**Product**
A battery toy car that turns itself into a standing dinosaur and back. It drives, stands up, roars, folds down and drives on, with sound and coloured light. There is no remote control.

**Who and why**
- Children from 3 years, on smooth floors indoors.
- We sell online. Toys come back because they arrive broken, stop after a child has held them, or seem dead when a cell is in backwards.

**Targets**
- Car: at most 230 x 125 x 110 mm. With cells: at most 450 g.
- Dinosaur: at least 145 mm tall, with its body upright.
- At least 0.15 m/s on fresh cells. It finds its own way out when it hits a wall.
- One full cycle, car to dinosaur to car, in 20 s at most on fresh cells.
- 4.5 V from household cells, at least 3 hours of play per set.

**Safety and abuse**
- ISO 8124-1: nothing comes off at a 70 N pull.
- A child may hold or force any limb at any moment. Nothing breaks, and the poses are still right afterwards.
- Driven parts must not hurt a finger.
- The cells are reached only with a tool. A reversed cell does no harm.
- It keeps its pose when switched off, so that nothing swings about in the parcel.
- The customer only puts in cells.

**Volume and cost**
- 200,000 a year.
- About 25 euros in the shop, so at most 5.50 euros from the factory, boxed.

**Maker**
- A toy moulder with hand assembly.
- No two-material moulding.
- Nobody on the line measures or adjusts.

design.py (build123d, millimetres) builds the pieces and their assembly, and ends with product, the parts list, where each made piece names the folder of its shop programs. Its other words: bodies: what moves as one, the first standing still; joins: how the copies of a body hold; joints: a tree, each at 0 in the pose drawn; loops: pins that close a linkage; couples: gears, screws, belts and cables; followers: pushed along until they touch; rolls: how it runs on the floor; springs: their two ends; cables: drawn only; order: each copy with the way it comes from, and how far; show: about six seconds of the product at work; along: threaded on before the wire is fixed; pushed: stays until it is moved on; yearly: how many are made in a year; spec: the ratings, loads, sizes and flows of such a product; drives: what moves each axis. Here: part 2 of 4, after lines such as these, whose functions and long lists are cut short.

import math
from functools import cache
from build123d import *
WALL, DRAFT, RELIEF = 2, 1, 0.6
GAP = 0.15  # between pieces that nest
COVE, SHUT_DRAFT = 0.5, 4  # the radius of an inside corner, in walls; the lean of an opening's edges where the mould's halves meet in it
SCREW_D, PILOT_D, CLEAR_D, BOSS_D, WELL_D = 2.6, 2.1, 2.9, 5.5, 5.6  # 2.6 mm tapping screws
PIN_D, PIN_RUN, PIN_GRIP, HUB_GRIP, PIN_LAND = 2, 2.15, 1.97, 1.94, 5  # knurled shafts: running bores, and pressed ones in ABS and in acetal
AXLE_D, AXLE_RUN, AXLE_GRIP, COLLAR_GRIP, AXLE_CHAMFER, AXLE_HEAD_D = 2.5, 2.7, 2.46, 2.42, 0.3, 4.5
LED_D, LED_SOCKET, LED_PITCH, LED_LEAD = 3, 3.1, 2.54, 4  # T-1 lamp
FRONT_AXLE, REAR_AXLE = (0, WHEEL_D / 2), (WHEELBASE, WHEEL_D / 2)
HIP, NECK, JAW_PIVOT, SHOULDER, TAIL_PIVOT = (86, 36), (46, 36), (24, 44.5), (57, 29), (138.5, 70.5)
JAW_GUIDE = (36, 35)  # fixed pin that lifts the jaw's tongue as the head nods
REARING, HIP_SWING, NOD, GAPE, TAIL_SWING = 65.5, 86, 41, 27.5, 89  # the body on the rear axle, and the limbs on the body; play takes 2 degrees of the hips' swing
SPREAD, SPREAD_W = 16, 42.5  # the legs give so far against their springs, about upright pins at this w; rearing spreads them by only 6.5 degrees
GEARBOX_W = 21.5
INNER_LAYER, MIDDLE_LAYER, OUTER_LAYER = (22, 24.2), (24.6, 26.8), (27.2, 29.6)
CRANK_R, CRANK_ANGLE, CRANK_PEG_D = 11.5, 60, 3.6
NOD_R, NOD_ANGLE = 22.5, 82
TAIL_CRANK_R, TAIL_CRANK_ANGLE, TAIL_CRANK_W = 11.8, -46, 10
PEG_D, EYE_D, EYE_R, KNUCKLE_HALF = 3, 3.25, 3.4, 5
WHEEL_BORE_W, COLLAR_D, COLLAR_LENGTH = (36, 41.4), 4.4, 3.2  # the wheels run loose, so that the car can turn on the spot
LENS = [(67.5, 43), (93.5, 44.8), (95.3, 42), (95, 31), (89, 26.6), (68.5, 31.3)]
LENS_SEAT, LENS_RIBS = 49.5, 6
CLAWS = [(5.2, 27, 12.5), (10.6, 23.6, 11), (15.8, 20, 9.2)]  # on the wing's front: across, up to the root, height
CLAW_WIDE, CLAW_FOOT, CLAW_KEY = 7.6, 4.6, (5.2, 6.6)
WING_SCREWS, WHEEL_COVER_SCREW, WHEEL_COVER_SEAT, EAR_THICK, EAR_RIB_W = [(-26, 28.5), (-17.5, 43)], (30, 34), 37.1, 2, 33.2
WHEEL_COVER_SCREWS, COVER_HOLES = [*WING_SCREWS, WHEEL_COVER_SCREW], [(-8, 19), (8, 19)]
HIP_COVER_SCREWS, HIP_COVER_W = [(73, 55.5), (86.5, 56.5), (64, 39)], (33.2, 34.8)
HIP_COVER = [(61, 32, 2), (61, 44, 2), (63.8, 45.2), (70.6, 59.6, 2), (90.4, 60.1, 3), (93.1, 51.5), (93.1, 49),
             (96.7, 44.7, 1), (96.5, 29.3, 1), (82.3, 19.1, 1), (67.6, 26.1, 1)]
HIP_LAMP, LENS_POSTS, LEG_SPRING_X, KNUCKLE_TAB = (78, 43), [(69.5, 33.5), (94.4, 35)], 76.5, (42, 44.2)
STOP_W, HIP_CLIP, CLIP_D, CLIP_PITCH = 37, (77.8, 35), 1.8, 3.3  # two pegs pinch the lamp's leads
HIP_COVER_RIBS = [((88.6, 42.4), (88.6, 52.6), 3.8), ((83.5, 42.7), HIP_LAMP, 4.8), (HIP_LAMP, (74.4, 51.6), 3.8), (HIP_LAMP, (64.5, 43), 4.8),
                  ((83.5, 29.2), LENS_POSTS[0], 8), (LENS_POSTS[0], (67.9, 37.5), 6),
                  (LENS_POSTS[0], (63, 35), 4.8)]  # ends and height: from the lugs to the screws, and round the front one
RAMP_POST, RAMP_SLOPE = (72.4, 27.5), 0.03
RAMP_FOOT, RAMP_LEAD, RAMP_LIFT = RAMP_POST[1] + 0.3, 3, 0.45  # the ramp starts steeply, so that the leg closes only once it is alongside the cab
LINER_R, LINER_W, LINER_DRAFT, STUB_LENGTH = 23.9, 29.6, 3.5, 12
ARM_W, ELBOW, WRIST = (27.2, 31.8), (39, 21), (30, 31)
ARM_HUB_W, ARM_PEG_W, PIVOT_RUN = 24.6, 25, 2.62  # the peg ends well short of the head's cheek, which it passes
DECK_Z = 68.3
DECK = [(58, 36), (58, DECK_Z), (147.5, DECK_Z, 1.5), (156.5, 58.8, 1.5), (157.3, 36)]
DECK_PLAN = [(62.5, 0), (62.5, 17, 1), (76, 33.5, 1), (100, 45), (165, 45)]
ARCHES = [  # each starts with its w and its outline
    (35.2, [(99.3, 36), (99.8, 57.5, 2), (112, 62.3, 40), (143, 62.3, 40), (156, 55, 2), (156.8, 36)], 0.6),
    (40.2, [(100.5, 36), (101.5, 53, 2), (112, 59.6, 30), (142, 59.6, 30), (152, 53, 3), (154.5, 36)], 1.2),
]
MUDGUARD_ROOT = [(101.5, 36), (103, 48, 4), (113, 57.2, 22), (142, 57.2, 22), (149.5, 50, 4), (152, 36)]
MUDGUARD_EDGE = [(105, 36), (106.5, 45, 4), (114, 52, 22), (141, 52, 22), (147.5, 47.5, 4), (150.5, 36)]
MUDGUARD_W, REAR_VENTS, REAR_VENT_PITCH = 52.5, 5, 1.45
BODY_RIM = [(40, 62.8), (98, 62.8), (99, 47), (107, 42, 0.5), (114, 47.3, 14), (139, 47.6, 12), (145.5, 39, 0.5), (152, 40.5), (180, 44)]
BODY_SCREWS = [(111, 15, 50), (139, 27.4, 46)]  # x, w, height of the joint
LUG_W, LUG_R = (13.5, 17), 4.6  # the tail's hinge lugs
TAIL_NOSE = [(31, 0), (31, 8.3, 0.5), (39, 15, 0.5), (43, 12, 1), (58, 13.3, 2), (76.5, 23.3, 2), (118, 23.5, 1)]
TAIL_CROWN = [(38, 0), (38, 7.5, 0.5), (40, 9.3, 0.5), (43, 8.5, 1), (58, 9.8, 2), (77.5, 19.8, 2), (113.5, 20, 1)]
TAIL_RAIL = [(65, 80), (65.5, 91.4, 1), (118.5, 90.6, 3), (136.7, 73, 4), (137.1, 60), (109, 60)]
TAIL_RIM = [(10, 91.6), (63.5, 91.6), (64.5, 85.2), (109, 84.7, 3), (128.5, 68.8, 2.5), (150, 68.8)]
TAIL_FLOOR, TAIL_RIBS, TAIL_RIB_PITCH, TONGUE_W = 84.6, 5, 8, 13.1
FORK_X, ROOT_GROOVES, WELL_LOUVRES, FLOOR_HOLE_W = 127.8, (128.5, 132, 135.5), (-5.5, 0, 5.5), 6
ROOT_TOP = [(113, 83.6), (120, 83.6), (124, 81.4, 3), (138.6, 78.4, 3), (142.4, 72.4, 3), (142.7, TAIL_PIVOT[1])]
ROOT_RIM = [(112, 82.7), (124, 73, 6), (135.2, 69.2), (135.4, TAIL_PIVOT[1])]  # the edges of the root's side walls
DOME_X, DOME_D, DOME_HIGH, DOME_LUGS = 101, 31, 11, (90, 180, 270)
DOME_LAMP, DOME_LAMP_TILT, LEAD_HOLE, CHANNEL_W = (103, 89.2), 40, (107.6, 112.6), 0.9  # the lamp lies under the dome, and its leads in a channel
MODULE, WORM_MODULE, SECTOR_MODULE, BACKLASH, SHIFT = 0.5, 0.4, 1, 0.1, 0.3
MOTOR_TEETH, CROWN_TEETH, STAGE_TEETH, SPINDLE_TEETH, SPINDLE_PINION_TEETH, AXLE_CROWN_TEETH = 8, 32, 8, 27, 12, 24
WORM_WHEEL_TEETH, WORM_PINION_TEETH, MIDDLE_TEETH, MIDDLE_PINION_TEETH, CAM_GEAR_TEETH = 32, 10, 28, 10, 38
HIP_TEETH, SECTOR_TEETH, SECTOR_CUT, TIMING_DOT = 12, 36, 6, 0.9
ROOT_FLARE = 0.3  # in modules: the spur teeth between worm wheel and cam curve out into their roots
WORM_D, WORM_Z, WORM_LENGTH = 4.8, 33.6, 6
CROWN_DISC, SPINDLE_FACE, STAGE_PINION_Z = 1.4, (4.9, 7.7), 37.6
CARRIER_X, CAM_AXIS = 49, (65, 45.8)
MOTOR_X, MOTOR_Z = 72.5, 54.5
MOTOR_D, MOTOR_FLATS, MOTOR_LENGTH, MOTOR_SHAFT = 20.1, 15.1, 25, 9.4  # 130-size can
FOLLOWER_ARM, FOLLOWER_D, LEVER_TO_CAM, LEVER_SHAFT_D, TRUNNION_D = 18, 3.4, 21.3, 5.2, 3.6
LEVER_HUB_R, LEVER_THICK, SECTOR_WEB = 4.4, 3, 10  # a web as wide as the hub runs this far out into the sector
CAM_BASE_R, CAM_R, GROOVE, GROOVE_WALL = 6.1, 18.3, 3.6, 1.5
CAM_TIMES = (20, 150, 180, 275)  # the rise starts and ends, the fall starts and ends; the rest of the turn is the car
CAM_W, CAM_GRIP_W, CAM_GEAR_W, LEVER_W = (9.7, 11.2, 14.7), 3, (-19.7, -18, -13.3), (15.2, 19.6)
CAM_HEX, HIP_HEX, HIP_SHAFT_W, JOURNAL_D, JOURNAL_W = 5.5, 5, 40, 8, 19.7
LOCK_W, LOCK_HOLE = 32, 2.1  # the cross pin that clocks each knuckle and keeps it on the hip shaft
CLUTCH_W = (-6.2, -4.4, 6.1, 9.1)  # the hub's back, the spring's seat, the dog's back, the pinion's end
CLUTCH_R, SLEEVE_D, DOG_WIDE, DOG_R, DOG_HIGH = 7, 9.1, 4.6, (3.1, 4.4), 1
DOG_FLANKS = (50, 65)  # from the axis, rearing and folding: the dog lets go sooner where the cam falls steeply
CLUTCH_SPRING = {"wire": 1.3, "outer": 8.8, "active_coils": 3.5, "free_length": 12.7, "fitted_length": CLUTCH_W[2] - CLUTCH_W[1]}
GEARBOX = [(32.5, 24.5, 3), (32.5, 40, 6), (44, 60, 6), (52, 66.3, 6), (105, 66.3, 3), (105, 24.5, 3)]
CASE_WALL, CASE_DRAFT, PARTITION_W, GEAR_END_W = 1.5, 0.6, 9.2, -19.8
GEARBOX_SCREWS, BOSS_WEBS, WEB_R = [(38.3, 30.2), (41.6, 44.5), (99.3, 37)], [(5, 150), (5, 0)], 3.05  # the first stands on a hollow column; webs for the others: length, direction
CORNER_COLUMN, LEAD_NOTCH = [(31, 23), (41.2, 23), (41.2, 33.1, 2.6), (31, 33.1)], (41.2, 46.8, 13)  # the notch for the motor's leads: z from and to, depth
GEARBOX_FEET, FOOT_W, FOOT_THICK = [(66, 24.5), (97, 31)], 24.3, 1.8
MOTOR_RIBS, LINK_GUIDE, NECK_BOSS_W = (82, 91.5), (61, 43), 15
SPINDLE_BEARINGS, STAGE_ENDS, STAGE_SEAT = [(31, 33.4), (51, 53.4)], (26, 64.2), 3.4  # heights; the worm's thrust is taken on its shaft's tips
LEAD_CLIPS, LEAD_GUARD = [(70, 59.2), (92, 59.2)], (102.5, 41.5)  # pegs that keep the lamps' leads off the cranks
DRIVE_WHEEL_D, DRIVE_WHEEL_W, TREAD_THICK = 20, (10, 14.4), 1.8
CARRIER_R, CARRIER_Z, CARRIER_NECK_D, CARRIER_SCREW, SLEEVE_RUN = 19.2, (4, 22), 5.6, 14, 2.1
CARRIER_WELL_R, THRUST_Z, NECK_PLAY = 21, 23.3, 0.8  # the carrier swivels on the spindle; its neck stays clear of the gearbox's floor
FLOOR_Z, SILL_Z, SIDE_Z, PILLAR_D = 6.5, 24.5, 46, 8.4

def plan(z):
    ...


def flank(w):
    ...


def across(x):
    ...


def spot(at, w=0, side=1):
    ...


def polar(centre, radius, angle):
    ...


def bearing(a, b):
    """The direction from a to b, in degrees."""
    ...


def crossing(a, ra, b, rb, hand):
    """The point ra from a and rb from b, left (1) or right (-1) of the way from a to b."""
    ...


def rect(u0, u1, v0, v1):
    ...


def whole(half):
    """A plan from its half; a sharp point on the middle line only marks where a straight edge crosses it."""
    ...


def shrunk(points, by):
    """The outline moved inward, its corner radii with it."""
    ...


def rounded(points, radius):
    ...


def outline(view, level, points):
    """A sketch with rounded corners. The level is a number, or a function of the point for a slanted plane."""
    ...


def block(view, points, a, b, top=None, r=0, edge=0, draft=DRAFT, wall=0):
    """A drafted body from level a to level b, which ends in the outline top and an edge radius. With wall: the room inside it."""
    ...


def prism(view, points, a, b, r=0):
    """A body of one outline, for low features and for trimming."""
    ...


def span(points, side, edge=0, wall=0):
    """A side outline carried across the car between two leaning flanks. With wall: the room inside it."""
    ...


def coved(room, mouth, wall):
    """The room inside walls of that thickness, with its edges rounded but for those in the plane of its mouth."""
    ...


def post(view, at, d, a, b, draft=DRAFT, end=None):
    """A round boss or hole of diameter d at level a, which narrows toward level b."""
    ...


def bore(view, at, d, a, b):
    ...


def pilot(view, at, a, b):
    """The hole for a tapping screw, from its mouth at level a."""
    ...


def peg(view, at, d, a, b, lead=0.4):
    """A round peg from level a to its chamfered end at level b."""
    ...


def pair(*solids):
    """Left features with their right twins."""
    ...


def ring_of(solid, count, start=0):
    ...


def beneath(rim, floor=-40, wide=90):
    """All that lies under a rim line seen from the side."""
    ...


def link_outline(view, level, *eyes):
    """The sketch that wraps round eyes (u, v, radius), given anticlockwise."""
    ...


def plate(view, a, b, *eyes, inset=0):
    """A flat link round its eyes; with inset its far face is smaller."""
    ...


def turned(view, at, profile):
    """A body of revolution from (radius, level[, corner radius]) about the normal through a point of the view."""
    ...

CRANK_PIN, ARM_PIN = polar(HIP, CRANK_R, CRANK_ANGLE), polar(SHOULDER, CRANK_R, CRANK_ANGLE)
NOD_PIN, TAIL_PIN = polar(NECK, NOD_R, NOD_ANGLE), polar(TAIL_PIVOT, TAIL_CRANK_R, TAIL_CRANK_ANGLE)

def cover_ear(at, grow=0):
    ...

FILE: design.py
@cache
def make_left_claw():
    """Three curved talons that stand on z = 0, which is cemented to the front of the wing."""
    def talon(u, root, high):
        def ridge(share):
            tall, half = 1.2 + (high - 1.2) * math.sin(math.radians(100 * share)), CLAW_WIDE / 2 - 0.5 * (1 - share) ** 3
            return outline(flank, (root - 3) * share - root,
                           [(u - half, -2), (u - half + 0.6, 0.6 * tall - 1, 4), (u - 1.5, tall, 1.7), (u + 1.5, tall, 1.7),
                            (u + half - 0.6, 0.6 * tall - 1, 4), (u + half, -2)]).outer_wire()

        return Solid.make_loft([ridge(share) for share in (0, 0.25, 0.5, 0.75, 1)])

    with BuildPart() as claw:
        add([talon(*t) for t in CLAWS])
        add(prism(across, [(CLAW_FOOT, 0), (CLAW_FOOT + 1.8, 9), (CLAW_FOOT + 6, 14), (30, 14), (30, 0)], 0, 25), mode=Mode.INTERSECT)
        add([block(plan, rect(u - 1.6, u + 1.6, CLAW_FOOT + 3.4, root - 6), -1, lambda _, v: high * 0.72 * (root - 3 - v) / (root - 11),
                   top=rect(u - 0.7, u + 0.7, CLAW_FOOT + 4, root - 6.4)) for u, root, high in CLAWS], mode=Mode.SUBTRACT)
        # key in the wing's slot
        add(block(plan, rect(CLAWS[0][0] - 1.5, CLAWS[1][0] + 1.5, CLAW_KEY[0] + 0.1, CLAW_KEY[1] - 0.1), 0.5, -1.8))
    return claw.part


def make_right_claw():
    with BuildPart() as claw:
        add(make_left_claw())
        mirror(about=Plane.XZ, mode=Mode.REPLACE)
    return claw.part


@cache
def make_left_lens():
    pane = shrunk(rounded(LENS, 1), GAP)
    ribs = [69.5 + k * 24 / LENS_RIBS for k in range(LENS_RIBS)]
    with BuildPart() as lens:
        extrude(outline(flank, LENS_SEAT, shrunk(rounded(LENS, 1), -0.9)), 1.2, dir=(0, 1, 0))
        add(block(flank, pane, LENS_SEAT, LENS_SEAT + 1.4, draft=3))
        add([prism(plan, [(x + 2.6, -LENS_SEAT - 0.8), (x + 3.4, -LENS_SEAT - 0.8), (x + 4.4, -LENS_SEAT - 2), (x + 1.6, -LENS_SEAT - 2)], 20, 50)
             for x in ribs[:-1]], mode=Mode.SUBTRACT)
    return lens.part


def make_right_lens():
    with BuildPart() as lens:
        add(make_left_lens())
        mirror(about=Plane.XZ, mode=Mode.REPLACE)
    return lens.part


@cache
def make_left_wheel_cover():
    """The wheel's well, which carries its stub axle. Three broad ears hold it; the long one is ribbed up to its screw's head."""
    back = WHEEL_COVER_SEAT - EAR_THICK
    ears = [plate(flank, back, WHEEL_COVER_SEAT, *cover_ear(at)) for at in WHEEL_COVER_SCREWS]
    rib = plate(flank, back, EAR_RIB_W, *cover_ear(WHEEL_COVER_SCREW, -0.2), inset=0.1) - post(flank, WHEEL_COVER_SCREW, WELL_D + 0.4, back, EAR_RIB_W, -DRAFT)
    with BuildPart() as cover:
        add([post(flank, FRONT_AXLE, 2 * LINER_R, WHEEL_COVER_SEAT, LINER_W, LINER_DRAFT), *ears, rib])
        add([post(flank, FRONT_AXLE, 2 * (LINER_R - 1.4), WHEEL_COVER_SEAT + 1, LINER_W + WALL, LINER_DRAFT),
             block(flank, [(-32, -5), (-32, 25), (-21, 25), (-12, 13.5, 4), (14, 13.5, 4), (21, 19), (32, 19), (32, -5)],
                   LINER_W - 1, WHEEL_COVER_SEAT + 1, draft=-DRAFT)], mode=Mode.SUBTRACT)
        add(post(flank, FRONT_AXLE, 6, LINER_W + 1, WHEEL_BORE_W[0] - 0.2))
        add([bore(flank, FRONT_AXLE, AXLE_GRIP, 25, 40), *(bore(flank, at, CLEAR_D, 25, 40) for at in WHEEL_COVER_SCREWS),
             *(bore(flank, at, 2.4, 25, 40) for at in COVER_HOLES)], mode=Mode.SUBTRACT)
    return cover.part


def make_right_wheel_cover():
    with BuildPart() as cover:
        add(make_left_wheel_cover())
        mirror(about=Plane.XZ, mode=Mode.REPLACE)
    return cover.part


@cache
def make_left_hip_cover():
    # closes the hip, hinges the leg on its knuckle, holds lens, lamp and leads, and carries the spreading ramp
    inner, outer = HIP_COVER_W
    x, z = HIP
    low, high = KNUCKLE_HALF + 0.15, KNUCKLE_HALF + 3.3
    track = [(68.2, RAMP_POST[1]), (75, RAMP_POST[1]), (73.2, 37), (75, 44.5), (81.5, 47.4), (80.5, 51.6), (72.5, 48.5), (67.8, 39)]
    ramp = (block(flank, track, inner + 0.5, lambda x, z: inner - RAMP_LIFT - RAMP_SLOPE * (z - RAMP_FOOT - RAMP_LEAD), r=1, draft=2)
            - prism(across, [(share * RAMP_LIFT - inner, RAMP_FOOT + run * RAMP_LEAD) for share, run in ((-1, -1), (2, 2), (2, -1))], 60, x))
    lugs = [block(plan, [(x - 5, 1 - outer), (x - 3.6, -SPREAD_W - 3.3, 3.2), (x + 3.4, -SPREAD_W - 3.3, 3.2), (x + 8.5, -SPREAD_W + 3), (x + 8.6, 1 - outer)],
                  lambda _, y: z + s * (low + 0.05 - 0.01 * (y + outer)), lambda _, y: z + s * (high + 0.01 * (y + outer)), draft=2) for s in (1, -1)]
    # the wall between the lugs lies flat on the knuckle when the leg is fully spread
    stop = lambda w: x + (KNUCKLE_HALF + (SPREAD_W - w) * math.sin(math.radians(SPREAD))) / math.cos(math.radians(SPREAD))
    wall = prism(plan, [(stop(inner), -inner), (stop(STOP_W), -STOP_W), (stop(STOP_W) + 0.1, 3 - SPREAD_W), (x + 10, 3 - SPREAD_W), (x + 10.1, -inner)],
                 z - low - 1.5, z + low + 1.5)
    ribs = [plate(flank, outer - 0.5, outer + tall, (*a, 1), (*b, 1), inset=0.1) for a, b, tall in HIP_COVER_RIBS]
    with BuildPart() as cover:
        extrude(outline(flank, inner, HIP_COVER), outer - inner, dir=(0, -1, 0))
        add(prism(flank, rect(x - KNUCKLE_HALF - 0.5, stop(inner), z - low, z + low), inner, outer), mode=Mode.SUBTRACT)
        add([*lugs, wall, *ribs, ramp,
             post(flank, HIP_LAMP, 6, inner + 1, outer + 5), post(flank, (LEG_SPRING_X, z), 3, inner + 1, outer + 1.2, 8),
             post(flank, LENS_POSTS[0], 3.2, inner + 1, LENS_SEAT - 1.5), post(flank, LENS_POSTS[1], 2.8, SPREAD_W - 3.5, LENS_SEAT - 1.5),
             *(peg(flank, (HIP_CLIP[0] + way * CLIP_PITCH / 2, HIP_CLIP[1]), CLIP_D, inner + 0.5, OUTER_LAYER[1] + 0.5) for way in (1, -1))])
        add([bore(plan, (x, -SPREAD_W), PIN_RUN, z - 9, z + 9), post(flank, HIP_LAMP, 4.2, inner - 3, outer + 3.5), bore(flank, HIP_LAMP, LED_SOCKET, inner, outer + 6),
             *(bore(flank, at, CLEAR_D, inner - 3, outer + 1) for at in HIP_COVER_SCREWS)], mode=Mode.SUBTRACT)
    return cover.part


def make_right_hip_cover():
    with BuildPart() as cover:
        add(make_left_hip_cover())
        mirror(about=Plane.XZ, mode=Mode.REPLACE)
    return cover.part


# ---------------------------------------------------------------- rear body and tail
def deck_side(x, z):
    return 29.6 + 0.2 * (DECK_Z - z)


def rear_bodies(wall=0):
    """Deck, arches, mudguards, trusses and engine hump, or the rooms inside them."""
    deck = span(DECK, deck_side, 1, wall) & block(plan, whole(DECK_PLAN), 30, 75, top=whole([(x + 4 * (x < 80), *rest) for x, *rest in DECK_PLAN]), wall=wall)
    leaning = lambda w: lambda x, z: w + 0.06 * (50 - z)
    arches = [block(flank, side, 24 + k, leaning(w), top=shrunk(side, fall), edge=0.9, wall=wall) for k, (w, side, fall) in enumerate(ARCHES)]
    guard = block(flank, MUDGUARD_ROOT, 27, leaning(MUDGUARD_W - 0.5), top=MUDGUARD_EDGE, edge=1.4, wall=wall)
    if wall:
        truss = block(plan, rect(99.2, 118.6, 21.1, 27), 65, 79, top=rect(105.8, 108, 21.7, 26))
    else:
        truss = block(plan, rect(97, 121, 19.5, 28.6), 65, 82.8, top=rect(105.4, 107.8, 20.3, 27.4), r=0.6)
    hump = block(plan, rect(66.6, 92, -13, 13), 64, 79.5, top=rect(67.4, 81, -10, 10), r=2, edge=1, wall=wall)
    return [deck, hump, *pair(*arches, guard, truss)]


def hinge_window():
    return block(plan, rect(128, 146.8, -TONGUE_W - 0.3, TONGUE_W + 0.3), 65, 80, draft=-DRAFT)


def gearbox_notch():
    return block(plan, rect(50, 80, -GEARBOX_W - 0.6, GEARBOX_W + 0.6), DECK_Z - WALL + 0.2, 55, draft=-4)


def make_rear_body():
    side_panels = [block(plan, rect(a, b, deck_side(0, 66.2), 33), 63.6, 69, draft=-3) for a, b in ((80, 93), (107, 119), (137, 146))]
    vents = [148.6 + k * REAR_VENT_PITCH for k in range(REAR_VENTS)]
    with BuildPart() as body:
        add(rear_bodies())
        add(pair(*(block(plan, rect(x - 1, x + 1, 27, 29), DECK_Z - 1, top, r=0.8) for x, top in ((103, 72.5), (107.5, 78), (112.5, 73))),
                 block(flank, [(TAIL_PIVOT[0] - 5.6, DECK_Z - 1), (TAIL_PIVOT[0] - LUG_R, TAIL_PIVOT[1] + LUG_R, LUG_R),
                               (TAIL_PIVOT[0] + LUG_R, TAIL_PIVOT[1] + LUG_R, LUG_R), (TAIL_PIVOT[0] + 5.6, DECK_Z - 1)],
                       lambda x, z: LUG_W[0] + 0.02 * (z - DECK_Z), lambda x, z: LUG_W[1] - 0.03 * (z - DECK_Z), draft=3),
                 block(plan, rect(140, 146.4, 20, 28), DECK_Z - 1, DECK_Z + RELIEF, r=0.6, draft=5),
                 block(plan, rect(68, 83, 11, 15), DECK_Z - 1, 74, top=rect(69, 79, 11, 14), r=1)))
        add(block(plan, rect(147.2, 152, -12, 12), 63, 70.6, top=rect(147.4, 150, -11.4, 11.4), r=0.8, edge=0.5))
        add(pair(*side_panels, plate(plan, DECK_Z + 1, DECK_Z - RELIEF, (72.5, 20.5, 2.4), (75.5, 22, 2.4), inset=0.4),
                 block(plan, [(80, 17), (95, 17), (95, 26.5), (83, 26.5)], DECK_Z - RELIEF, DECK_Z + 1, r=0.8, draft=-8),
                 *(block(plan, rect(x, x + 0.6, 20, 28.5), DECK_Z - (x - 147.5) * 1.055 - 1, 70, draft=-0.6) for x in vents)), mode=Mode.SUBTRACT)
        add(rear_bodies(WALL), mode=Mode.SUBTRACT)
        add([beneath(BODY_RIM), hinge_window(), gearbox_notch()], mode=Mode.SUBTRACT)
        # bosses that the chassis is screwed to
        add(pair(*(post(plan, (x, w), BOSS_D, z, DECK_Z - 1, -0.6) - side_panels[-1] for x, w, z in BODY_SCREWS)))
        add([*pair(*(pilot(plan, (x, w), z, z + 9) for x, w, z in BODY_SCREWS)), bore(flank, TAIL_PIVOT, PIN_RUN, -20, 20)], mode=Mode.SUBTRACT)
    return body.part


def rail_side(x, z):
    return 29.6 + 0.06 * (91 - z)


def tail_crown(x, y):
    return 96.4 - 0.018 * (x - 40)


def tail_well(grow=0):
    """The hollow in which the dome stands, with bevelled front corners, and the channel that runs on from it toward the hinge."""
    well = [(74, 99), (81.5, TAIL_FLOOR), (119, TAIL_FLOOR), (FORK_X + 3, 77), (FORK_X + 3, 99)]
    bevels = lambda x: [(x - 1.5 * grow, 0), (x - 1.5 * grow + 40, -40), (150, -40), (150, 40), (x - 1.5 * grow + 40, 40)]
    return span(shrunk(well, -grow), lambda x, z: 16.2 + grow + 0.07 * (z - TAIL_FLOOR)) & block(plan, bevels(76), 70, 105, top=bevels(62))


def tail_fork():
    return block(plan, rect(FORK_X, 146, -24, 24), 60, 90, draft=-DRAFT)


def tail_bodies(wall=0):
    """Nose, crown and rails, or the rooms inside them."""
    nose_plan, crown_plan = whole(TAIL_NOSE), whole(TAIL_CROWN)
    if wall:
        return [block(plan, shrunk(nose_plan, wall), 82, 92.6),
                block(plan, shrunk(nose_plan, wall + 0.9), 92, lambda x, y: tail_crown(x, y) - wall, top=shrunk(crown_plan, 0.9)),
                span([(x, z, 2 * wall) for x, z, *_ in TAIL_RAIL], rail_side, (1 + COVE) * wall, wall)]
    return [block(plan, nose_plan, 83, 93), block(plan, shrunk(nose_plan, 0.4), 92.4, tail_crown, top=crown_plan), span(TAIL_RAIL, rail_side, 0.9)]


def root_side(x, z):
    return TAIL_CRANK_W + 0.01 * (TAIL_PIN[1] - z)


def root_room():
    """The hollow under the tail's root."""
    roof_line = [(109, TAIL_FLOOR - WALL), (119, TAIL_FLOOR - WALL), (124, 79.4), (137.6, 76.6), (140.7, 71.8), (140.9, 58), (109, 58)]
    return span(rounded(roof_line, WALL), root_side, COVE * WALL)


def tail_root():
    """A grooved box from the dome's floor to the hinge. Its side walls are the knuckles, and the right one runs on as the crank."""
    with BuildPart() as root:
        add([prism(flank, [*ROOT_TOP, *reversed(ROOT_RIM)], -20, 20), bore(flank, TAIL_PIVOT, 7.6, -20, 20),
             plate(flank, -20, 0, (*TAIL_PIVOT, 3.15), (*TAIL_PIN, 2.55))])
        add(block(plan, rect(105, 152, -TONGUE_W - 0.15, TONGUE_W + 0.15), 85, 58, draft=CASE_DRAFT), mode=Mode.INTERSECT)
        add([span(rect(130, 155, 58, TAIL_PIVOT[1]), root_side),
             *(block(plan, rect(x - 0.5, x + 0.5, -8, 8), 84, 80.8 - 0.205 * (x - 124)) for x in ROOT_GROOVES)], mode=Mode.SUBTRACT)
    return root.part


def lead_channel():
    """A hood round the hole in the floor, and two ribs that pinch the lamp's leads out of a finger's reach as far as the hinge."""
    front, rear = LEAD_HOLE
    rib = [(rear, 83.2), (119.3, 83.2), (124.2, 80.1), (137.8, 77.3), (139.6, 74.4), (135, 73), (123, 75.6), (118, 79.4), (rear, 79.4)]
    with BuildPart() as channel:
        add([block(plan, rect(front - 1.6, rear + 1.6, -4.4, 4.4), 83.2, 79.4, r=1.5, edge=0.8), span(rib, lambda x, z: CHANNEL_W + 1.4 - 0.012 * (TAIL_FLOOR - z))])
        add(block(plan, rect(front + 1, 145, -CHANNEL_W, CHANNEL_W), TAIL_FLOOR, 70, draft=-CASE_DRAFT), mode=Mode.SUBTRACT)
    return channel.part


def make_tail():
    ribs = [80 + k * TAIL_RIB_PITCH for k in range(TAIL_RIBS)]
    webs = [block(plan, rect(30, 60, -0.7, 0.7), 97, 92), block(plan, rect(59.3, 60.7, -30, 30), 97, 91.8),
            *pair(*(block(plan, rect(x - 0.7, x + 0.7, 21.5, 30), 92, 86.4) for x in (76, 108)))]
    knee = prism(flank, [(60.2, 92.2), (66, 92.2), (80.6, 84), (78, 91), (75, 95), (60.2, 95)], -20, 20) & block(plan, rect(55, 85, 3.6, 5.2), 96, 83, draft=CASE_DRAFT)
    slope = lambda x, y: 90.1 - 0.967 * (x - 118.5)
    lamp_x, lamp_z = DOME_LAMP
    lying = lambda level: Plane((lamp_x, 0, lamp_z), x_dir=(0, 1, 0), z_dir=spot(polar((0, 0), 1, 180 - DOME_LAMP_TILT))).offset(level)
    under_lamp = lambda x, y: lamp_z - 0.5 + (lamp_x - x) * math.tan(math.radians(DOME_LAMP_TILT))
    with BuildPart() as tail:
        add(tail_bodies())
        add(pair(*(block(plan, rect(x - 0.9, x + 0.9, 20, 26), 90, 94.6, top=rect(x - 0.5, x + 0.5, 20.2, 23.6)) for x in ribs)))
        add([block(plan, pad, 95.2, lambda x, y: tail_crown(x, y) + 0.3, draft=5) for pad in (whole([(41, 2.2), (57, 5.6), (54, 0, 1)]), rect(65, 71, -5, 5))])
        add(pair(block(plan, rect(122, 132, 25.4, 27.8), 92, slope)), mode=Mode.SUBTRACT)
        add([room - [tail_well(WALL), *webs] for room in tail_bodies(WALL)], mode=Mode.SUBTRACT)
        add([beneath(TAIL_RIM) - tail_well(WALL)], mode=Mode.SUBTRACT)
        add([coved(tail_well(), plan(99), 0.8 * WALL), tail_fork()], mode=Mode.SUBTRACT)
        add([tail_root(), *pair(knee), *(block(plan, rect(80.6, 82.8, y - 1.2, y + 1.2), TAIL_FLOOR - 0.5, 93, top=rect(76.2, 78, y - 0.9, y + 0.9)) for y in WELL_LOUVRES)])
        add(root_room(), mode=Mode.SUBTRACT)
        # the lamp's cradle, the way of its leads and the holes for the pins
        add([lead_channel(), block(plan, rect(lamp_x - 4, lamp_x - 2.1, -2.8, 2.8), TAIL_FLOOR - 0.5, under_lamp)])
        add([bore(lying, (0, 0), LED_SOCKET, 0, 6), block(plan, rect(*LEAD_HOLE, -2.2, 2.2), TAIL_FLOOR + 1, 78, draft=-DRAFT),
             bore(flank, TAIL_PIVOT, PIN_GRIP, -20, 20), bore(flank, TAIL_PIN, AXLE_RUN, -20, 20)], mode=Mode.SUBTRACT)
        add([*(Pos(DOME_X, 0, TAIL_FLOOR) * lug for lug in dome_lugs(0.1)), *pair(bore(plan, (DOME_X, FLOOR_HOLE_W), 2.2, 80, 90))], mode=Mode.SUBTRACT)
    return tail.part


def dome_lugs(grow=0):
    lug = prism(plan, rect(DOME_D / 2 - 1.45 - grow, DOME_D / 2 - 0.45 + grow, -2.4 - grow, 2.4 + grow), -2.2 - 4 * grow, 0.2)
    return [lug.rotate(Axis.Z, angle) for angle in DOME_LUGS]


def make_dome():
    """A spherical cap on z = 0."""
    radius = (DOME_D ** 2 / 4 + DOME_HIGH ** 2) / (2 * DOME_HIGH)
    with BuildPart() as dome:
        add(post(plan, (0, 0), DOME_D, 0, 0.8, 3))
        with Locations((0, 0, DOME_HIGH - radius)):
            Sphere(radius - 0.05)
            Sphere(radius - 1.4, mode=Mode.SUBTRACT)
        split(bisect_by=Plane.XY)
        add(dome_lugs())
    return dome.part


# ---------------------------------------------------------------- gears and cam, all on their own z axis
STAGE_X = CARRIER_X + MODULE * (STAGE_TEETH + SPINDLE_TEETH) / 2
WORM_WHEEL_AXIS = (STAGE_X + (WORM_D + WORM_MODULE * WORM_WHEEL_TEETH) / 2, WORM_Z)
MIDDLE_AXIS = crossing(WORM_WHEEL_AXIS, MODULE * (WORM_PINION_TEETH + MIDDLE_TEETH) / 2, CAM_AXIS, MODULE * (MIDDLE_PINION_TEETH + CAM_GEAR_TEETH) / 2, -1)
LEVER_AXIS = crossing(HIP, SECTOR_MODULE * (HIP_TEETH + SECTOR_TEETH) / 2, CAM_AXIS, LEVER_TO_CAM, -1)
FOLLOWER = crossing(LEVER_AXIS, FOLLOWER_ARM, CAM_AXIS, CAM_BASE_R, -1)
LEVER_SWING = HIP_SWING * HIP_TEETH / SECTOR_TEETH
HIP_RUN = round(HIP_HEX / math.cos(math.radians(30)) + 0.1, 1)  # a bore that turns on the hexagon's corners
HEX_GRIP, HEX_SLIP = HIP_HEX - 0.08, HIP_HEX + 0.04
PRESSURE = math.radians(20)


def half_tooth(teeth, module, shift, radius, backlash=BACKLASH):
    """Half the angle that an involute tooth takes up at a radius, in degrees."""
    involute = lambda a: math.tan(a) - a
    base = module * teeth / 2 * math.cos(PRESSURE)
    thick = module * (math.pi / 2 + 2 * shift * math.tan(PRESSURE)) - backlash / 2
    return math.degrees(thick / (module * teeth) + involute(PRESSURE) - involute(math.acos(min(base / radius, 1))))


def gear_outline(level, teeth, module=MODULE, shift=0, backlash=BACKLASH, cut=None, start=0, flare=0):
    """A spur gear's sketch with a tooth at the angle start, or a sector of so many teeth."""
    pitch = module * teeth / 2
    root, tip, base = pitch + module * (shift - 1.25), pitch + module * (shift + (0.85 if shift > 0 else 1)), pitch * math.cos(PRESSURE)
    radii = [max(root, base), (max(root, base) + tip) / 2, tip]
    spot = lambda r, angle: Vector(*polar((0, 0), r, angle), level)
    edges, feet = [], []
    for k in range(cut or teeth):
        middle = start + 360 * k / teeth
        sides = [[spot(r, middle + s * half_tooth(teeth, module, shift, r, backlash)) for r in [root, *radii]] for s in (-1, 1)]
        edges += [Edge.make_three_point_arc(*side[1:]) for side in sides] + [Edge.make_line(sides[0][3], sides[1][3])]
        feet += [side[0].rotate(Axis.Z, s * math.degrees(flare * module / root)) for s, side in zip((-1, 1), sides)]
        edges += [Edge.make_tangent_arc(side[1], side[0] - side[1], foot) if flare else Edge.make_line(foot, side[1])
                  for side, foot in zip(sides, feet[-2:]) if base > root]
    feet += [Vector(0, 0, level)] * 2 if cut else []
    edges += [Edge.make_line(a, b) for a, b in zip(feet[1::2], feet[2::2] + feet[:1])]
    return Face(Wire(edges))


def crown_teeth(teeth, pinion, face):
    """Teeth that stand up from z = 0 for a pinion across them; their crests narrow outward, and their feet widen, as the pinion's pressure angle grows."""
    pitch, axis = MODULE * teeth / 2, crown_reach(pinion)

    def section(radius):
        rolling = radius * pinion / teeth
        slope = math.tan(math.acos(MODULE * pinion / 2 * math.cos(PRESSURE) / rolling))
        half = math.pi * radius / teeth - rolling * math.radians(half_tooth(pinion, MODULE, SHIFT, rolling)) - BACKLASH
        wide = lambda z: max(half + slope * (axis - rolling - z), 0.08)
        return outline(across, radius, [(-wide(0), 0), (wide(0), 0), (wide(0.95), 0.95), (-wide(0.95), 0.95)]).outer_wire()

    return ring_of(Solid.make_loft([section(pitch), section(pitch + face)], ruled=True), teeth)


def crown_reach(pinion):
    """From a crown gear's disc to its pinion's axis."""
    return MODULE * (pinion / 2 + SHIFT + 0.85) + 0.15


def hexagon(view, at, flats, a, b, draft=0):
    points = [polar(at, flats / math.sqrt(3), 60 * k) for k in range(6)]
    return block(view, points, a, b, draft=draft) if draft else prism(view, points, a, b)


def hex_mouth(level, way):
    """The lead-in of a socket for the hip shaft."""
    return post(plan, (0, 0), HIP_RUN + 0.3, level, level + way * 0.8, end=HIP_HEX - 0.4)


def pin_bore(d, a, b, view=plan, at=(0, 0), land=PIN_LAND):
    """A bore with a lead-in at each end. A long one bears in the middle, and opens toward its ends to free the core pins."""
    low, high = min(a, b), max(a, b)
    run = (high - low - land) / 2
    mouth = d / 2 + max(run, 0) * math.tan(math.radians(CASE_DRAFT))
    waist = [(d / 2, low + run), (d / 2, high - run)] if run > 0.3 else []
    return turned(view, at, [(0, low), (mouth + 0.15, low), (mouth, low + 0.3), *waist, (mouth, high - 0.3), (mouth + 0.15, high), (0, high)])


def pinion(teeth, length):
    with BuildPart() as gear:
        extrude(gear_outline(0, teeth, shift=SHIFT), length, dir=(0, 0, 1))
        add(pin_bore(HUB_GRIP, 0, length), mode=Mode.SUBTRACT)
    return gear.part


def make_motor_pinion():
    return pinion(MOTOR_TEETH, 5)


def make_stage_pinion():
    return pinion(STAGE_TEETH, 4.2)


def make_spindle_pinion():
    return pinion(SPINDLE_PINION_TEETH, 5)


def crown_gear(teeth, pinion_teeth, face, hub):
    with BuildPart() as gear:
        add([bore(plan, (0, 0), MODULE * teeth + 2 * face + 0.4, -CROWN_DISC, 0), post(plan, (0, 0), 4.6, -1, -hub[0]), *crown_teeth(teeth, pinion_teeth, face)])
        if hub[1]:
            add(post(plan, (0, 0), 4.6, -1, hub[1]))
        add(pin_bore(HUB_GRIP, -hub[0], hub[1]), mode=Mode.SUBTRACT)
    return gear.part


def make_crown_gear():
    return crown_gear(CROWN_TEETH, MOTOR_TEETH, 1.1, (3.2, 3))


def make_axle_crown():
    return crown_gear(AXLE_CROWN_TEETH, SPINDLE_PINION_TEETH, 0.9, (4.4, 0))


def make_spindle_gear():
    """Its long hub rests on the spindle's lower bearing and carries the teeth above the worm."""
    low, high = SPINDLE_FACE
    with BuildPart() as gear:
        extrude(gear_outline(low, SPINDLE_TEETH, shift=-SHIFT), high - low, dir=(0, 0, 1))
        add([post(plan, (0, 0), 4.6, low + 0.1, 0), bore(plan, (0, 0), 4.6, low, high + 0.3)])
        add(pin_bore(HUB_GRIP, 0, high + 0.3), mode=Mode.SUBTRACT)
    return gear.part


def make_worm():
    """Single start, right hand, with a lead angle under 5 degrees so that it holds any pose. A groove crosses +x at z = 0."""
    lead, root, tip = math.pi * WORM_MODULE, WORM_D / 2 - 1.2 * WORM_MODULE, WORM_D / 2 + WORM_MODULE
    half = lambda r: lead / 4 + 0.055 + (r - WORM_D / 2) * math.tan(PRESSURE)
    groove = outline(flank, 0, [(root, -half(root)), (tip + 0.1, -half(tip + 0.1)), (tip + 0.1, half(tip + 0.1)), (root, half(root))])
    turn = Solid.sweep(groove, Wire([Edge.make_helix(lead, lead, WORM_D / 2)]), is_frenet=True)
    with BuildPart() as worm:
        with Locations(Rot(0, 0, 90)):
            Cylinder(tip, WORM_LENGTH)
        for k in range(-3, 3):
            add(Pos(0, 0, k * lead) * turn, mode=Mode.SUBTRACT)
        Hole(HUB_GRIP / 2)
    return worm.part


def make_worm_wheel():
    """Its straight teeth have the backlash that the worm's lead needs."""
    with BuildPart() as gear:
        extrude(gear_outline(-1.4, WORM_WHEEL_TEETH, WORM_MODULE, backlash=0.28), 2.8, dir=(0, 0, 1))
        extrude(gear_outline(-12, WORM_PINION_TEETH, shift=SHIFT, flare=ROOT_FLARE), 4.5, dir=(0, 0, 1))
        add([post(plan, (0, 0), 6.6, -1, -7.8), post(plan, (0, 0), 4, -12, GEAR_END_W)])
        add(pin_bore(PIN_RUN, GEAR_END_W, 1.4), mode=Mode.SUBTRACT)
    return gear.part

def make_middle_gear():
    with BuildPart() as gear:
        extrude(gear_outline(-11.5, MIDDLE_TEETH, shift=-SHIFT, flare=ROOT_FLARE), 3, dir=(0, 0, 1))
        extrude(gear_outline(GEAR_END_W, MIDDLE_PINION_TEETH, shift=SHIFT, flare=ROOT_FLARE), 7, dir=(0, 0, 1))
        add(post(plan, (0, 0), 6.6, -11, -13))
        add(pin_bore(PIN_RUN, GEAR_END_W, -8.5), mode=Mode.SUBTRACT)
    return gear.part


def make_cam_gear():
    """Its socket drives the cam's hexagon, and its web is pressed on the cam's shaft."""
    back, web, face = CAM_GEAR_W
    with BuildPart() as gear:
        extrude(gear_outline(back, CAM_GEAR_TEETH, shift=-SHIFT, flare=ROOT_FLARE), face - back, dir=(0, 0, 1))
        add(post(plan, (0, 0), 14, face, web), mode=Mode.SUBTRACT)
        add(post(plan, (0, 0), 9.6, web - 0.1, face))
        add([hexagon(plan, (0, 0), CAM_HEX + 0.1, face, web, CASE_DRAFT), bore(plan, (0, 0), HUB_GRIP, back, web)], mode=Mode.SUBTRACT)
    return gear.part


def dog_teeth(radii, play=0):
    """Two teeth with screw flanks, which climb out under overload. Within the hips' range they drop in at one place only, so the legs keep their timing."""
    foot, crest = CLUTCH_W[3] - 0.2, CLUTCH_W[3] + DOG_HIGH
    twist = {hand: 2 * math.tan(math.radians(lean)) / sum(DOG_R) for hand, lean in zip((-1, 1), DOG_FLANKS)}
    edge = lambda r, w, hand: (hand * (r * (0.12 + twist[hand] * (crest - w)) + play), w)
    sections = [outline(across, r, [edge(r, foot, -1), edge(r, foot, 1), edge(r, crest + 5 * play, 1), edge(r, crest + 5 * play, -1)]).outer_wire() for r in radii]
    return ring_of(Solid.make_loft(sections, ruled=True), 2)


def make_clutch_hub():
    """Pressed on the hip shaft and backed by the right crank. The dog slides between its two prongs.
    Until the cranks are on, the free spring pushes it back by less than its gap to the middle gear."""
    back, seat, _, end = CLUTCH_W
    with BuildPart() as hub:
        add([post(plan, (0, 0), 2 * CLUTCH_R, back, end - 0.2, CASE_DRAFT), post(plan, (0, 0), JOURNAL_D - 0.1, back + 0.1, -JOURNAL_W, CASE_DRAFT)])
        add([post(plan, (0, 0), CLUTCH_SPRING["outer"] + 0.7, end, seat, CASE_DRAFT),
             block(plan, rect(-8, 8, -DOG_WIDE / 2 - 0.12, DOG_WIDE / 2 + 0.12), end, seat, draft=CASE_DRAFT),
             hexagon(plan, (0, 0), HEX_GRIP, seat, seat - 7.5), hexagon(plan, (0, 0), HEX_GRIP, seat - 7.5, -JOURNAL_W, -CASE_DRAFT),
             hex_mouth(seat, -1)], mode=Mode.SUBTRACT)
    return hub.part


def make_clutch_dog():
    back, face = CLUTCH_W[2], CLUTCH_W[3] - 0.1
    with BuildPart() as dog:
        add([bore(plan, (0, 0), SLEEVE_D, back, face), prism(plan, rect(0.6 - CLUTCH_R, CLUTCH_R - 0.6, -DOG_WIDE / 2, DOG_WIDE / 2), back, face, r=0.4),
             *(tooth & bore(plan, (0, 0), SLEEVE_D, back, face + 2) for tooth in dog_teeth(DOG_R))])
        add(bore(plan, (0, 0), HIP_RUN + 0.1, back, face + 2), mode=Mode.SUBTRACT)
    return dog.part


def lever_angle(cam):
    """How far the cam has turned the lever."""
    up, top, down, home = CAM_TIMES
    ease = lambda share: (1 - math.cos(math.pi * min(max(share, 0), 1))) / 2
    return LEVER_SWING * (ease((cam % 360 - up) / (top - up)) - ease((cam % 360 - down) / (home - down)))


def follower_on_cam(cam, level=0):
    x, z = polar(LEVER_AXIS, FOLLOWER_ARM, bearing(LEVER_AXIS, FOLLOWER) - lever_angle(cam))
    return Vector(x - CAM_AXIS[0], z - CAM_AXIS[1], level).rotate(Axis.Z, -cam)


def cam_track(level, offset):
    """The follower's path on the cam, moved outward by offset."""
    normal = lambda cam: Vector(0, 0, 1).cross(follower_on_cam(cam + 0.1) - follower_on_cam(cam - 0.1)).normalized()
    return Face(Wire([Edge.make_spline([follower_on_cam(cam, level) + normal(cam) * offset for cam in range(0, 360, 5)], periodic=True)]))


def make_cam():
    """A groove cam with two dwells, on a sleeve that ends in a hexagon for its gear."""
    back, web, rim = CAM_W
    shoulder, end = CAM_GEAR_W[2], CAM_GEAR_W[1] + 0.2
    lobe = follower_on_cam(sum(CAM_TIMES[1:3]) / 2) / 2
    with BuildPart() as cam:
        add(bore(plan, (0, 0), 2 * CAM_R, back, web + 0.5))
        extrude(cam_track(web, GROOVE / 2 + GROOVE_WALL), rim - web, dir=(0, 0, 1))
        extrude(cam_track(web + 0.5, GROOVE / 2), rim, dir=(0, 0, 1), mode=Mode.SUBTRACT)
        extrude(cam_track(web, -GROOVE / 2), rim - web, dir=(0, 0, 1))
        add([post(plan, (0, 0), 7.8, back + 0.1, shoulder, CASE_DRAFT), hexagon(plan, (0, 0), CAM_HEX, shoulder + 0.1, end, CASE_DRAFT)])
        add([post(plan, (lobe.X, lobe.Y), 7.6, rim + 1, web + 0.5), post(plan, (0, 0), 2.6, end, CAM_GRIP_W, CASE_DRAFT),
             turned(plan, (0, 0), [(0, CAM_GRIP_W), (HUB_GRIP / 2, CAM_GRIP_W), (HUB_GRIP / 2, rim - 0.3), (HUB_GRIP / 2 + 0.15, rim), (0, rim)])],
            mode=Mode.SUBTRACT)
    return cam.part


SECTOR_START, PINION_START = bearing(LEVER_AXIS, HIP) - 360 / SECTOR_TEETH, bearing(HIP, LEVER_AXIS) + 180 / HIP_TEETH


def make_cam_lever():
    """A toothed sector with the cam's follower on its arm. Its trunnions turn in the partition and the cover; a dot marks the gap for the pinion's marked tooth."""
    inner, outer = LEVER_W
    tip = (FOLLOWER[0] - LEVER_AXIS[0], FOLLOWER[1] - LEVER_AXIS[1])
    web_end = polar((0, 0), SECTOR_WEB, SECTOR_START + 180 * (SECTOR_CUT - 1) / SECTOR_TEETH)
    pocket = [polar((0, 0), r, SECTOR_START + a) for r, a in ((6.4, 13), (14.2, 4), (14.2, 25), (14.2, 46), (6.4, 37))]
    with BuildPart() as lever:
        extrude(gear_outline(inner, SECTOR_TEETH, SECTOR_MODULE, -SHIFT, cut=SECTOR_CUT, start=SECTOR_START), outer - inner, dir=(0, 0, 1))
        add([plate(plan, inner, inner + LEVER_THICK, (0, 0, LEVER_HUB_R), end) for end in ((*tip, 3), (*web_end, LEVER_HUB_R))])
        add([post(plan, (0, 0), 7, inner, outer + 0.2), bore(plan, tip, FOLLOWER_D, CAM_W[1] + 0.8, inner + 1),
             post(plan, (0, 0), LEVER_SHAFT_D, inner + 0.1, PARTITION_W + 0.2), bore(plan, (0, 0), TRUNNION_D, PARTITION_W - CASE_WALL + 0.1, GEARBOX_W - 0.1)])
        add([prism(plan, pocket, inner + 2, outer + 1, r=0.6), bore(plan, polar((0, 0), 15.3, SECTOR_START + 180 / SECTOR_TEETH), TIMING_DOT, inner, inner + 0.3),
             post(plan, (0, 0), 1.8, GEARBOX_W, inner - 0.6)], mode=Mode.SUBTRACT)
    return lever.part


def make_hip_pinion():
    """Loose on the hip shaft and backed by the left crank; the dog sits in two notches in its sleeve."""
    foot, end = LEVER_W[0], CLUTCH_W[3]
    with BuildPart() as gear:
        extrude(gear_outline(foot, HIP_TEETH, SECTOR_MODULE, SHIFT, start=PINION_START), JOURNAL_W - foot, dir=(0, 0, 1))
        add(post(plan, (0, 0), SLEEVE_D, foot, end, CASE_DRAFT))
        add([pin_bore(HIP_RUN, end, JOURNAL_W), *dog_teeth((DOG_R[0] - 0.7, DOG_R[1] + 0.4), 0.03),
             bore(plan, polar((0, 0), 5.6, PINION_START), TIMING_DOT, foot, foot + 0.3)], mode=Mode.SUBTRACT)
    return gear.part


# ---------------------------------------------------------------- linkage
def make_hip_crank():
    """Pressed on the hip shaft and backed by the knuckle: its journal runs in the gearbox wall, its peg drives the side link and the tail rod."""
    with BuildPart() as crank:
        add([plate(plan, *reversed(OUTER_LAYER), (0, 0, 4.9), (CRANK_R, 0, 3.05), inset=0.05), post(plan, (0, 0), 9.2, OUTER_LAYER[0] + 1, GEARBOX_W + 0.2),
             bore(plan, (0, 0), JOURNAL_D, JOURNAL_W, GEARBOX_W + 1), peg(plan, (CRANK_R, 0), CRANK_PEG_D, OUTER_LAYER[0] + 1, GEARBOX_W + 0.2)])
        add([hexagon(plan, (0, 0), HEX_GRIP, GEARBOX_W, OUTER_LAYER[1] + 1), hexagon(plan, (0, 0), HEX_GRIP, GEARBOX_W, JOURNAL_W, -DRAFT), hex_mouth(JOURNAL_W, 1)],
            mode=Mode.SUBTRACT)
    return crank.part


def make_knuckle():
    """Slid on the hip shaft's end and pinned there: the leg spreads about its upright pin, against a spring under its tab."""
    reach, back = LEG_SPRING_X - HIP[0], OUTER_LAYER[1] + 0.05
    inner, outer = KNUCKLE_TAB
    with BuildPart() as knuckle:
        add([block(plan, rect(-KNUCKLE_HALF, KNUCKLE_HALF, -KNUCKLE_HALF, KNUCKLE_HALF), outer, back, r=1.6, draft=CASE_DRAFT),
             block(plan, rect(-KNUCKLE_HALF, KNUCKLE_HALF, -KNUCKLE_HALF, KNUCKLE_HALF), outer, SPREAD_W + 3, r=1.6, draft=20),
             plate(plan, inner, outer, (0, 0, 3.2), (reach, 0, 3)), post(plan, (reach, 0), 3, inner + 0.5, inner - 1.2, 8)])
        add([hexagon(plan, (0, 0), HEX_SLIP, HIP_SHAFT_W - 7.5, HIP_SHAFT_W + 0.1), hexagon(plan, (0, 0), HEX_SLIP, HIP_SHAFT_W - 7.5, back, -DRAFT), hex_mouth(back, 1),
             *(pin_bore(HUB_GRIP, -KNUCKLE_HALF, KNUCKLE_HALF, flank, (0, w), 9) for w in (LOCK_W, SPREAD_W))], mode=Mode.SUBTRACT)
    return knuckle.part


def make_side_link():
    """Carried level by the hip crank and the arm; its slot nods the head."""
    thick = MIDDLE_LAYER[1] - MIDDLE_LAYER[0]
    ends = [polar(NOD_PIN, reach, NOD_ANGLE + 20) for reach in (0.3, -2)]
    with BuildPart() as link:
        extrude(link_outline(flank, 0, (*ARM_PIN, EYE_R), (*CRANK_PIN, EYE_R), (*ends[0], EYE_R + 0.2)), thick, dir=(0, -1, 0))
        add([plate(flank, -1, 3, *((*end, EYE_D / 2) for end in ends)), bore(flank, ARM_PIN, EYE_D, -1, 3), pin_bore(CRANK_PEG_D + 0.25, 0, thick, flank, CRANK_PIN),
             prism(flank, [(66, 44), (81, 46.6), (58.5, 53.5)], -1, 3, r=1)], mode=Mode.SUBTRACT)
    return link.part


def make_tail_rod():
    """Deepest in the middle, with a gusset ahead of the post that reaches in to the tail's crank. A stub axle, pressed into the post, holds it there."""
    inner, outer = INNER_LAYER
    along = lambda reach: polar(TAIL_PIN, reach, bearing(TAIL_PIN, CRANK_PIN))
    gusset = [polar(along(u), v, bearing(TAIL_PIN, CRANK_PIN) + 90) for u, v in rect(0, 24, -0.9, 0.9)]
    with BuildPart() as rod:
        for eye in ((*CRANK_PIN, EYE_R), (*TAIL_PIN, 2.55)):
            extrude(link_outline(flank, -inner, eye, (*along(22), 4)), outer - inner, dir=(0, 1, 0))
        add([post(flank, TAIL_PIN, 5, -inner - 1, -TONGUE_W - 0.1), block(flank, gusset, -inner - 1, lambda x, z: 6.2 - inner - 0.26 * (TAIL_PIN[0] - x))])
        add([pin_bore(CRANK_PEG_D + 0.25, -outer, -inner, flank, CRANK_PIN), pin_bore(COLLAR_GRIP, -outer, -TONGUE_W - 0.1, flank, TAIL_PIN)], mode=Mode.SUBTRACT)
    return rod.part


# ---------------------------------------------------------------- gearbox
MOTOR_END_X, CASE_TOP = MOTOR_X + MOTOR_LENGTH, GEARBOX[3][1]
GEAR_POSTS = {WORM_WHEEL_AXIS: 1.6, MIDDLE_AXIS: -8.3}  # the w at which each ends


def case(rim, face, wall=0):
    """One of the gearbox's three trays, from its rim to its outer face. The partition keeps a square edge, on which the cover seats."""
    mouth = shrunk(GEARBOX, abs(rim) * math.tan(math.radians(CASE_DRAFT)))
    return block(flank, mouth, rim, face, edge=0 if face == PARTITION_W else (1 + COVE) * CASE_WALL, draft=CASE_DRAFT, wall=wall)


def case_room(rim, face, *ribs):
    """The room in a tray, rounded where floor, walls and ribs meet."""
    return coved(case(rim, face, CASE_WALL) - ribs, flank(rim), CASE_WALL)


def motor_can(grow=0):
    with BuildPart() as can:
        add(bore(across, (0, MOTOR_Z), MOTOR_D + 2 * grow, MOTOR_X - grow, MOTOR_END_X + grow))
        add(prism(flank, rect(60, 110, 40, 70), -MOTOR_FLATS / 2 - grow, MOTOR_FLATS / 2 + grow), mode=Mode.INTERSECT)
        add([bore(across, (0, MOTOR_Z), 6.15 + 2 * grow, MOTOR_X - 1.7 - grow, MOTOR_X + 1),
             bore(across, (0, MOTOR_Z), 10 + 2 * grow, MOTOR_END_X - 1, MOTOR_END_X + 2.3 + grow)])
    return can.part


def case_ribs(floor, *more):
    """Motor cradles and the bearing ribs of the two upright shafts, from a tray's floor to the middle plane."""
    ribs = [*(rect(x - 0.75, x + 0.75, 42.6, CASE_TOP) for x in MOTOR_RIBS), rect(MOTOR_END_X + 0.1, MOTOR_END_X + 1.7, 46, CASE_TOP),
            *(rect(CARRIER_X - 3, CARRIER_X + 3, *heights) for heights in SPINDLE_BEARINGS),
            rect(STAGE_X - 2.2, STAGE_X + 2.2, SILL_Z, STAGE_ENDS[0] + STAGE_SEAT), rect(STAGE_X - 2.2, STAGE_X + 2.2, STAGE_ENDS[1] - STAGE_SEAT, CASE_TOP), *more]
    return [block(flank, rib, floor, 0, r=0.5, draft=CASE_DRAFT) for rib in ribs]


def thrust_pad(reach):
    """The floor is thicker where the car rests on the carrier."""
    return block(flank, rect(CARRIER_X - 6.5, CARRIER_X + 6.5, THRUST_Z, SILL_Z + 1), 0, reach, draft=CASE_DRAFT)


def neck_hole():
    return bore(plan, (CARRIER_X, 0), CARRIER_NECK_D + NECK_PLAY, 22, 27)


def lead_notch():
    low, high, deep = LEAD_NOTCH
    return block(flank, rect(101, 108, low, high), 1, -deep, edge=COVE * CASE_WALL, draft=SHUT_DRAFT)


def split_bores():
    return [motor_can(0.05), neck_hole(),
            bore(plan, (CARRIER_X, 0), PIN_RUN, 30, 54), bore(plan, (STAGE_X, 0), PIN_RUN, *STAGE_ENDS)]


def flank_fittings():
    """What stands on each outer wall: the bosses for arm and neck, the ramp's post, the link's guide, the leads' guard and two feet."""
    root = GEARBOX_W - 1
    in_wall = lambda x, z: min(root, root - CASE_WALL + z - SILL_Z)  # the front foot follows the wall round its lower edge
    feet = [block(flank, rect(x - 3.6, x + 3.6, z, z + FOOT_THICK), in_wall, FOOT_W + 2.4, draft=CASE_DRAFT)
            - prism(plan, [(x - CLEAR_D / 2 - 0.1, -30), (x - CLEAR_D / 2, CLEAR_D / 2 - FOOT_W, CLEAR_D / 2), (x + CLEAR_D / 2, CLEAR_D / 2 - FOOT_W, CLEAR_D / 2),
                           (x + CLEAR_D / 2 + 0.1, -30)], z - 1, z + 3) for x, z in GEARBOX_FEET]
    return [post(flank, SHOULDER, 6, root, ARM_HUB_W - 0.1), bore(flank, SHOULDER, 6, ARM_W[1] - 1 - STUB_LENGTH, root), post(flank, NECK, 5.6, root, NECK_BOSS_W),
            turned(flank, RAMP_POST, [(0, root), (2.1, root), (1.9, HIP_COVER_W[0], 1.8), (0, HIP_COVER_W[0])]),
            post(flank, LINK_GUIDE, 3.2, root, MIDDLE_LAYER[0] - 0.2), post(flank, LEAD_GUARD, 3, root, OUTER_LAYER[1] + 1), *feet]


def shoulder_socket(side):
    """The seat into which an arm's stub axle is pressed."""
    mouth, floor, r = side * (ARM_HUB_W - 0.1), side * (ARM_W[1] - 1 - STUB_LENGTH), AXLE_GRIP / 2
    return turned(flank, SHOULDER, [(0, mouth), (r + 0.15, mouth), (r, mouth - side * 0.3), (r, floor), (0, floor)])


def make_gearbox_right():
    floor = CASE_WALL - GEARBOX_W
    webs = [plate(flank, floor - 0.5, 0, (*at, WEB_R), (*polar(at, reach, way), WEB_R), inset=0.21) for at, (reach, way) in zip(GEARBOX_SCREWS[1:], BOSS_WEBS)]
    with BuildPart() as tray:
        add(case(0, -GEARBOX_W))
        add(case_room(0, -GEARBOX_W, *case_ribs(floor - 0.5), *webs, block(flank, CORNER_COLUMN, 0, floor - 0.5, draft=-CASE_DRAFT)), mode=Mode.SUBTRACT)
        add([thrust_pad(-14), *(s.mirror(Plane.XZ) for s in flank_fittings())])
        add([post(flank, at, BOSS_D - 0.2, PARTITION_W + 0.8, -1, -CASE_DRAFT) for at in GEARBOX_SCREWS] + [post(flank, JAW_GUIDE, 5, floor - 0.5, floor + 5)])
        add(block(flank, rect(NECK[0] + 0.2, NECK[0] + 2.7, SPINDLE_BEARINGS[0][0] + 1, NECK[1]), floor - 0.5, -NECK_BOSS_W))
        add([*split_bores(), bore(flank, HIP, JOURNAL_D + 0.2, -25, -15), shoulder_socket(-1), lead_notch(),
             *(bore(flank, at, PIN_RUN - 0.05, -25, -15) for at in (CAM_AXIS, MIDDLE_AXIS, WORM_WHEEL_AXIS)),
             pin_bore(PIN_GRIP, -GEARBOX_W, floor + 5, flank, JAW_GUIDE), pin_bore(AXLE_GRIP, -GEARBOX_W, -NECK_BOSS_W, flank, NECK),
             *(pilot(flank, at, PARTITION_W + 0.8, 2) for at in GEARBOX_SCREWS),
             *(post(flank, at, 3.4, -GEARBOX_W - 0.5, 0.6, CASE_DRAFT) for at in GEARBOX_SCREWS[1:]),
             block(flank, rect(34.4, 39.8, 26.4, 31.7), -GEARBOX_W - 0.5, -1.9, r=1.2, draft=CASE_DRAFT)], mode=Mode.SUBTRACT)
    return tray.part


def make_gearbox_left():
    floor = PARTITION_W - CASE_WALL
    through = (floor - 1, PARTITION_W + 1)
    with BuildPart() as tray:
        add(case(0, PARTITION_W))
        add(case_room(0, PARTITION_W, *case_ribs(floor + 0.5, rect(MOTOR_X - 1.6, MOTOR_X - 0.1, 48, CASE_TOP))), mode=Mode.SUBTRACT)
        add([thrust_pad(PARTITION_W), *(post(flank, at, 4.6, floor + 0.5, end) for at, end in GEAR_POSTS.items())])
        add([*split_bores(), bore(flank, CAM_AXIS, 8.6, *through), bore(flank, HIP, 2 * CLUTCH_R + 0.6, *through),
             bore(flank, LEVER_AXIS, TRUNNION_D + 0.15, *through), prism(flank, rect(STAGE_X - 6.4, STAGE_X + 6.4, 55.6, 59.4), *through, r=0.5),
             *(pin_bore(PIN_GRIP, end, PARTITION_W, flank, at) for at, end in GEAR_POSTS.items()), bore(flank, JAW_GUIDE, 2.6, *through),
             *(bore(flank, at, BOSS_D, *through) for at in GEARBOX_SCREWS)], mode=Mode.SUBTRACT)
    return tray.part


def make_cam_cover():
    floor, seat = GEARBOX_W - CASE_WALL, PARTITION_W + 0.8
    wells = [post(flank, at, 8.9, floor + 0.5, PARTITION_W, CASE_DRAFT) for at in GEARBOX_SCREWS]
    corner = prism(flank, rect(CORNER_COLUMN[0][0], GEARBOX_SCREWS[0][0], CORNER_COLUMN[0][1], GEARBOX_SCREWS[0][1]), PARTITION_W, GEARBOX_W)
    with BuildPart() as cover:
        add(case(PARTITION_W, GEARBOX_W))
        add(case_room(PARTITION_W, GEARBOX_W, *wells, corner), mode=Mode.SUBTRACT)
        add([*flank_fittings(), post(flank, CAM_AXIS, 5.4, floor + 0.5, CAM_W[2] + 0.1),
             *(post(flank, (x, z + way * 2.1), 2.4, GEARBOX_W - 1, INNER_LAYER[1]) for x, z in LEAD_CLIPS for way in (1, -1))])
        add([bore(flank, HIP, JOURNAL_D + 0.2, 15, 25), shoulder_socket(1),
             pin_bore(PIN_RUN - 0.05, CAM_W[2] + 0.1, GEARBOX_W, flank, CAM_AXIS),
             bore(flank, JAW_GUIDE, PIN_RUN - 0.05, 5, 25), pin_bore(AXLE_GRIP, NECK_BOSS_W, GEARBOX_W, flank, NECK), bore(flank, LEVER_AXIS, TRUNNION_D + 0.15, 15, 25),
             *(turned(flank, at, [(0, 8), (BOSS_D / 2, 8), (BOSS_D / 2, seat), (CLEAR_D / 2, seat), (CLEAR_D / 2, seat + CASE_WALL), (WELL_D / 2, seat + CASE_WALL),
                                  (WELL_D / 2 + 0.15, 22), (0, 22)]) for at in GEARBOX_SCREWS)], mode=Mode.SUBTRACT)
    return cover.part


# ---------------------------------------------------------------- drive carrier, about its own upright axis
DRIVE_AXLE_Z = DRIVE_WHEEL_D / 2


def axle_ribs(root):
    return pair(block(plan, rect(-4, 4, DRIVE_WHEEL_W[0] - 1.9, DRIVE_WHEEL_W[0] - 0.2), root, DRIVE_AXLE_Z, draft=CASE_DRAFT))


def make_carrier():
    """Its long sleeve takes the treads' tilting moment to the spindle."""
    top, split, sleeve = CARRIER_Z[1], DRIVE_AXLE_Z, SPINDLE_BEARINGS[0][0] - 0.2
    section = [(SLEEVE_RUN / 2, top - CASE_WALL), (CARRIER_R - 1.6, top - CASE_WALL, 0.5), (CARRIER_R - 1.4, split),
               (CARRIER_R, split), (CARRIER_R - 0.2, top, 1.2), (4.6, top), (4.4, THRUST_Z - 0.05),
               (CARRIER_NECK_D / 2, THRUST_Z - 0.05), (CARRIER_NECK_D / 2 - 0.15, sleeve), (SLEEVE_RUN / 2, sleeve)]
    with BuildPart() as carrier:
        add(turned(plan, (0, 0), section))
        add([*axle_ribs(top - 1), *(post(plan, (x, 0), BOSS_D - 0.2, split - 2.2, top - 1, -CASE_DRAFT) for x in (CARRIER_SCREW, -CARRIER_SCREW)),
             *ring_of(block(plan, rect(CARRIER_SCREW, CARRIER_R - 0.8, -1.8, 1.8), top - 1, split + 0.2, draft=CASE_DRAFT), 2)])
        add([bore(flank, (0, split), PIN_RUN, -12, 12), *(pilot(plan, (x, 0), split - 2.2, top - 2) for x in (CARRIER_SCREW, -CARRIER_SCREW))], mode=Mode.SUBTRACT)
    return carrier.part
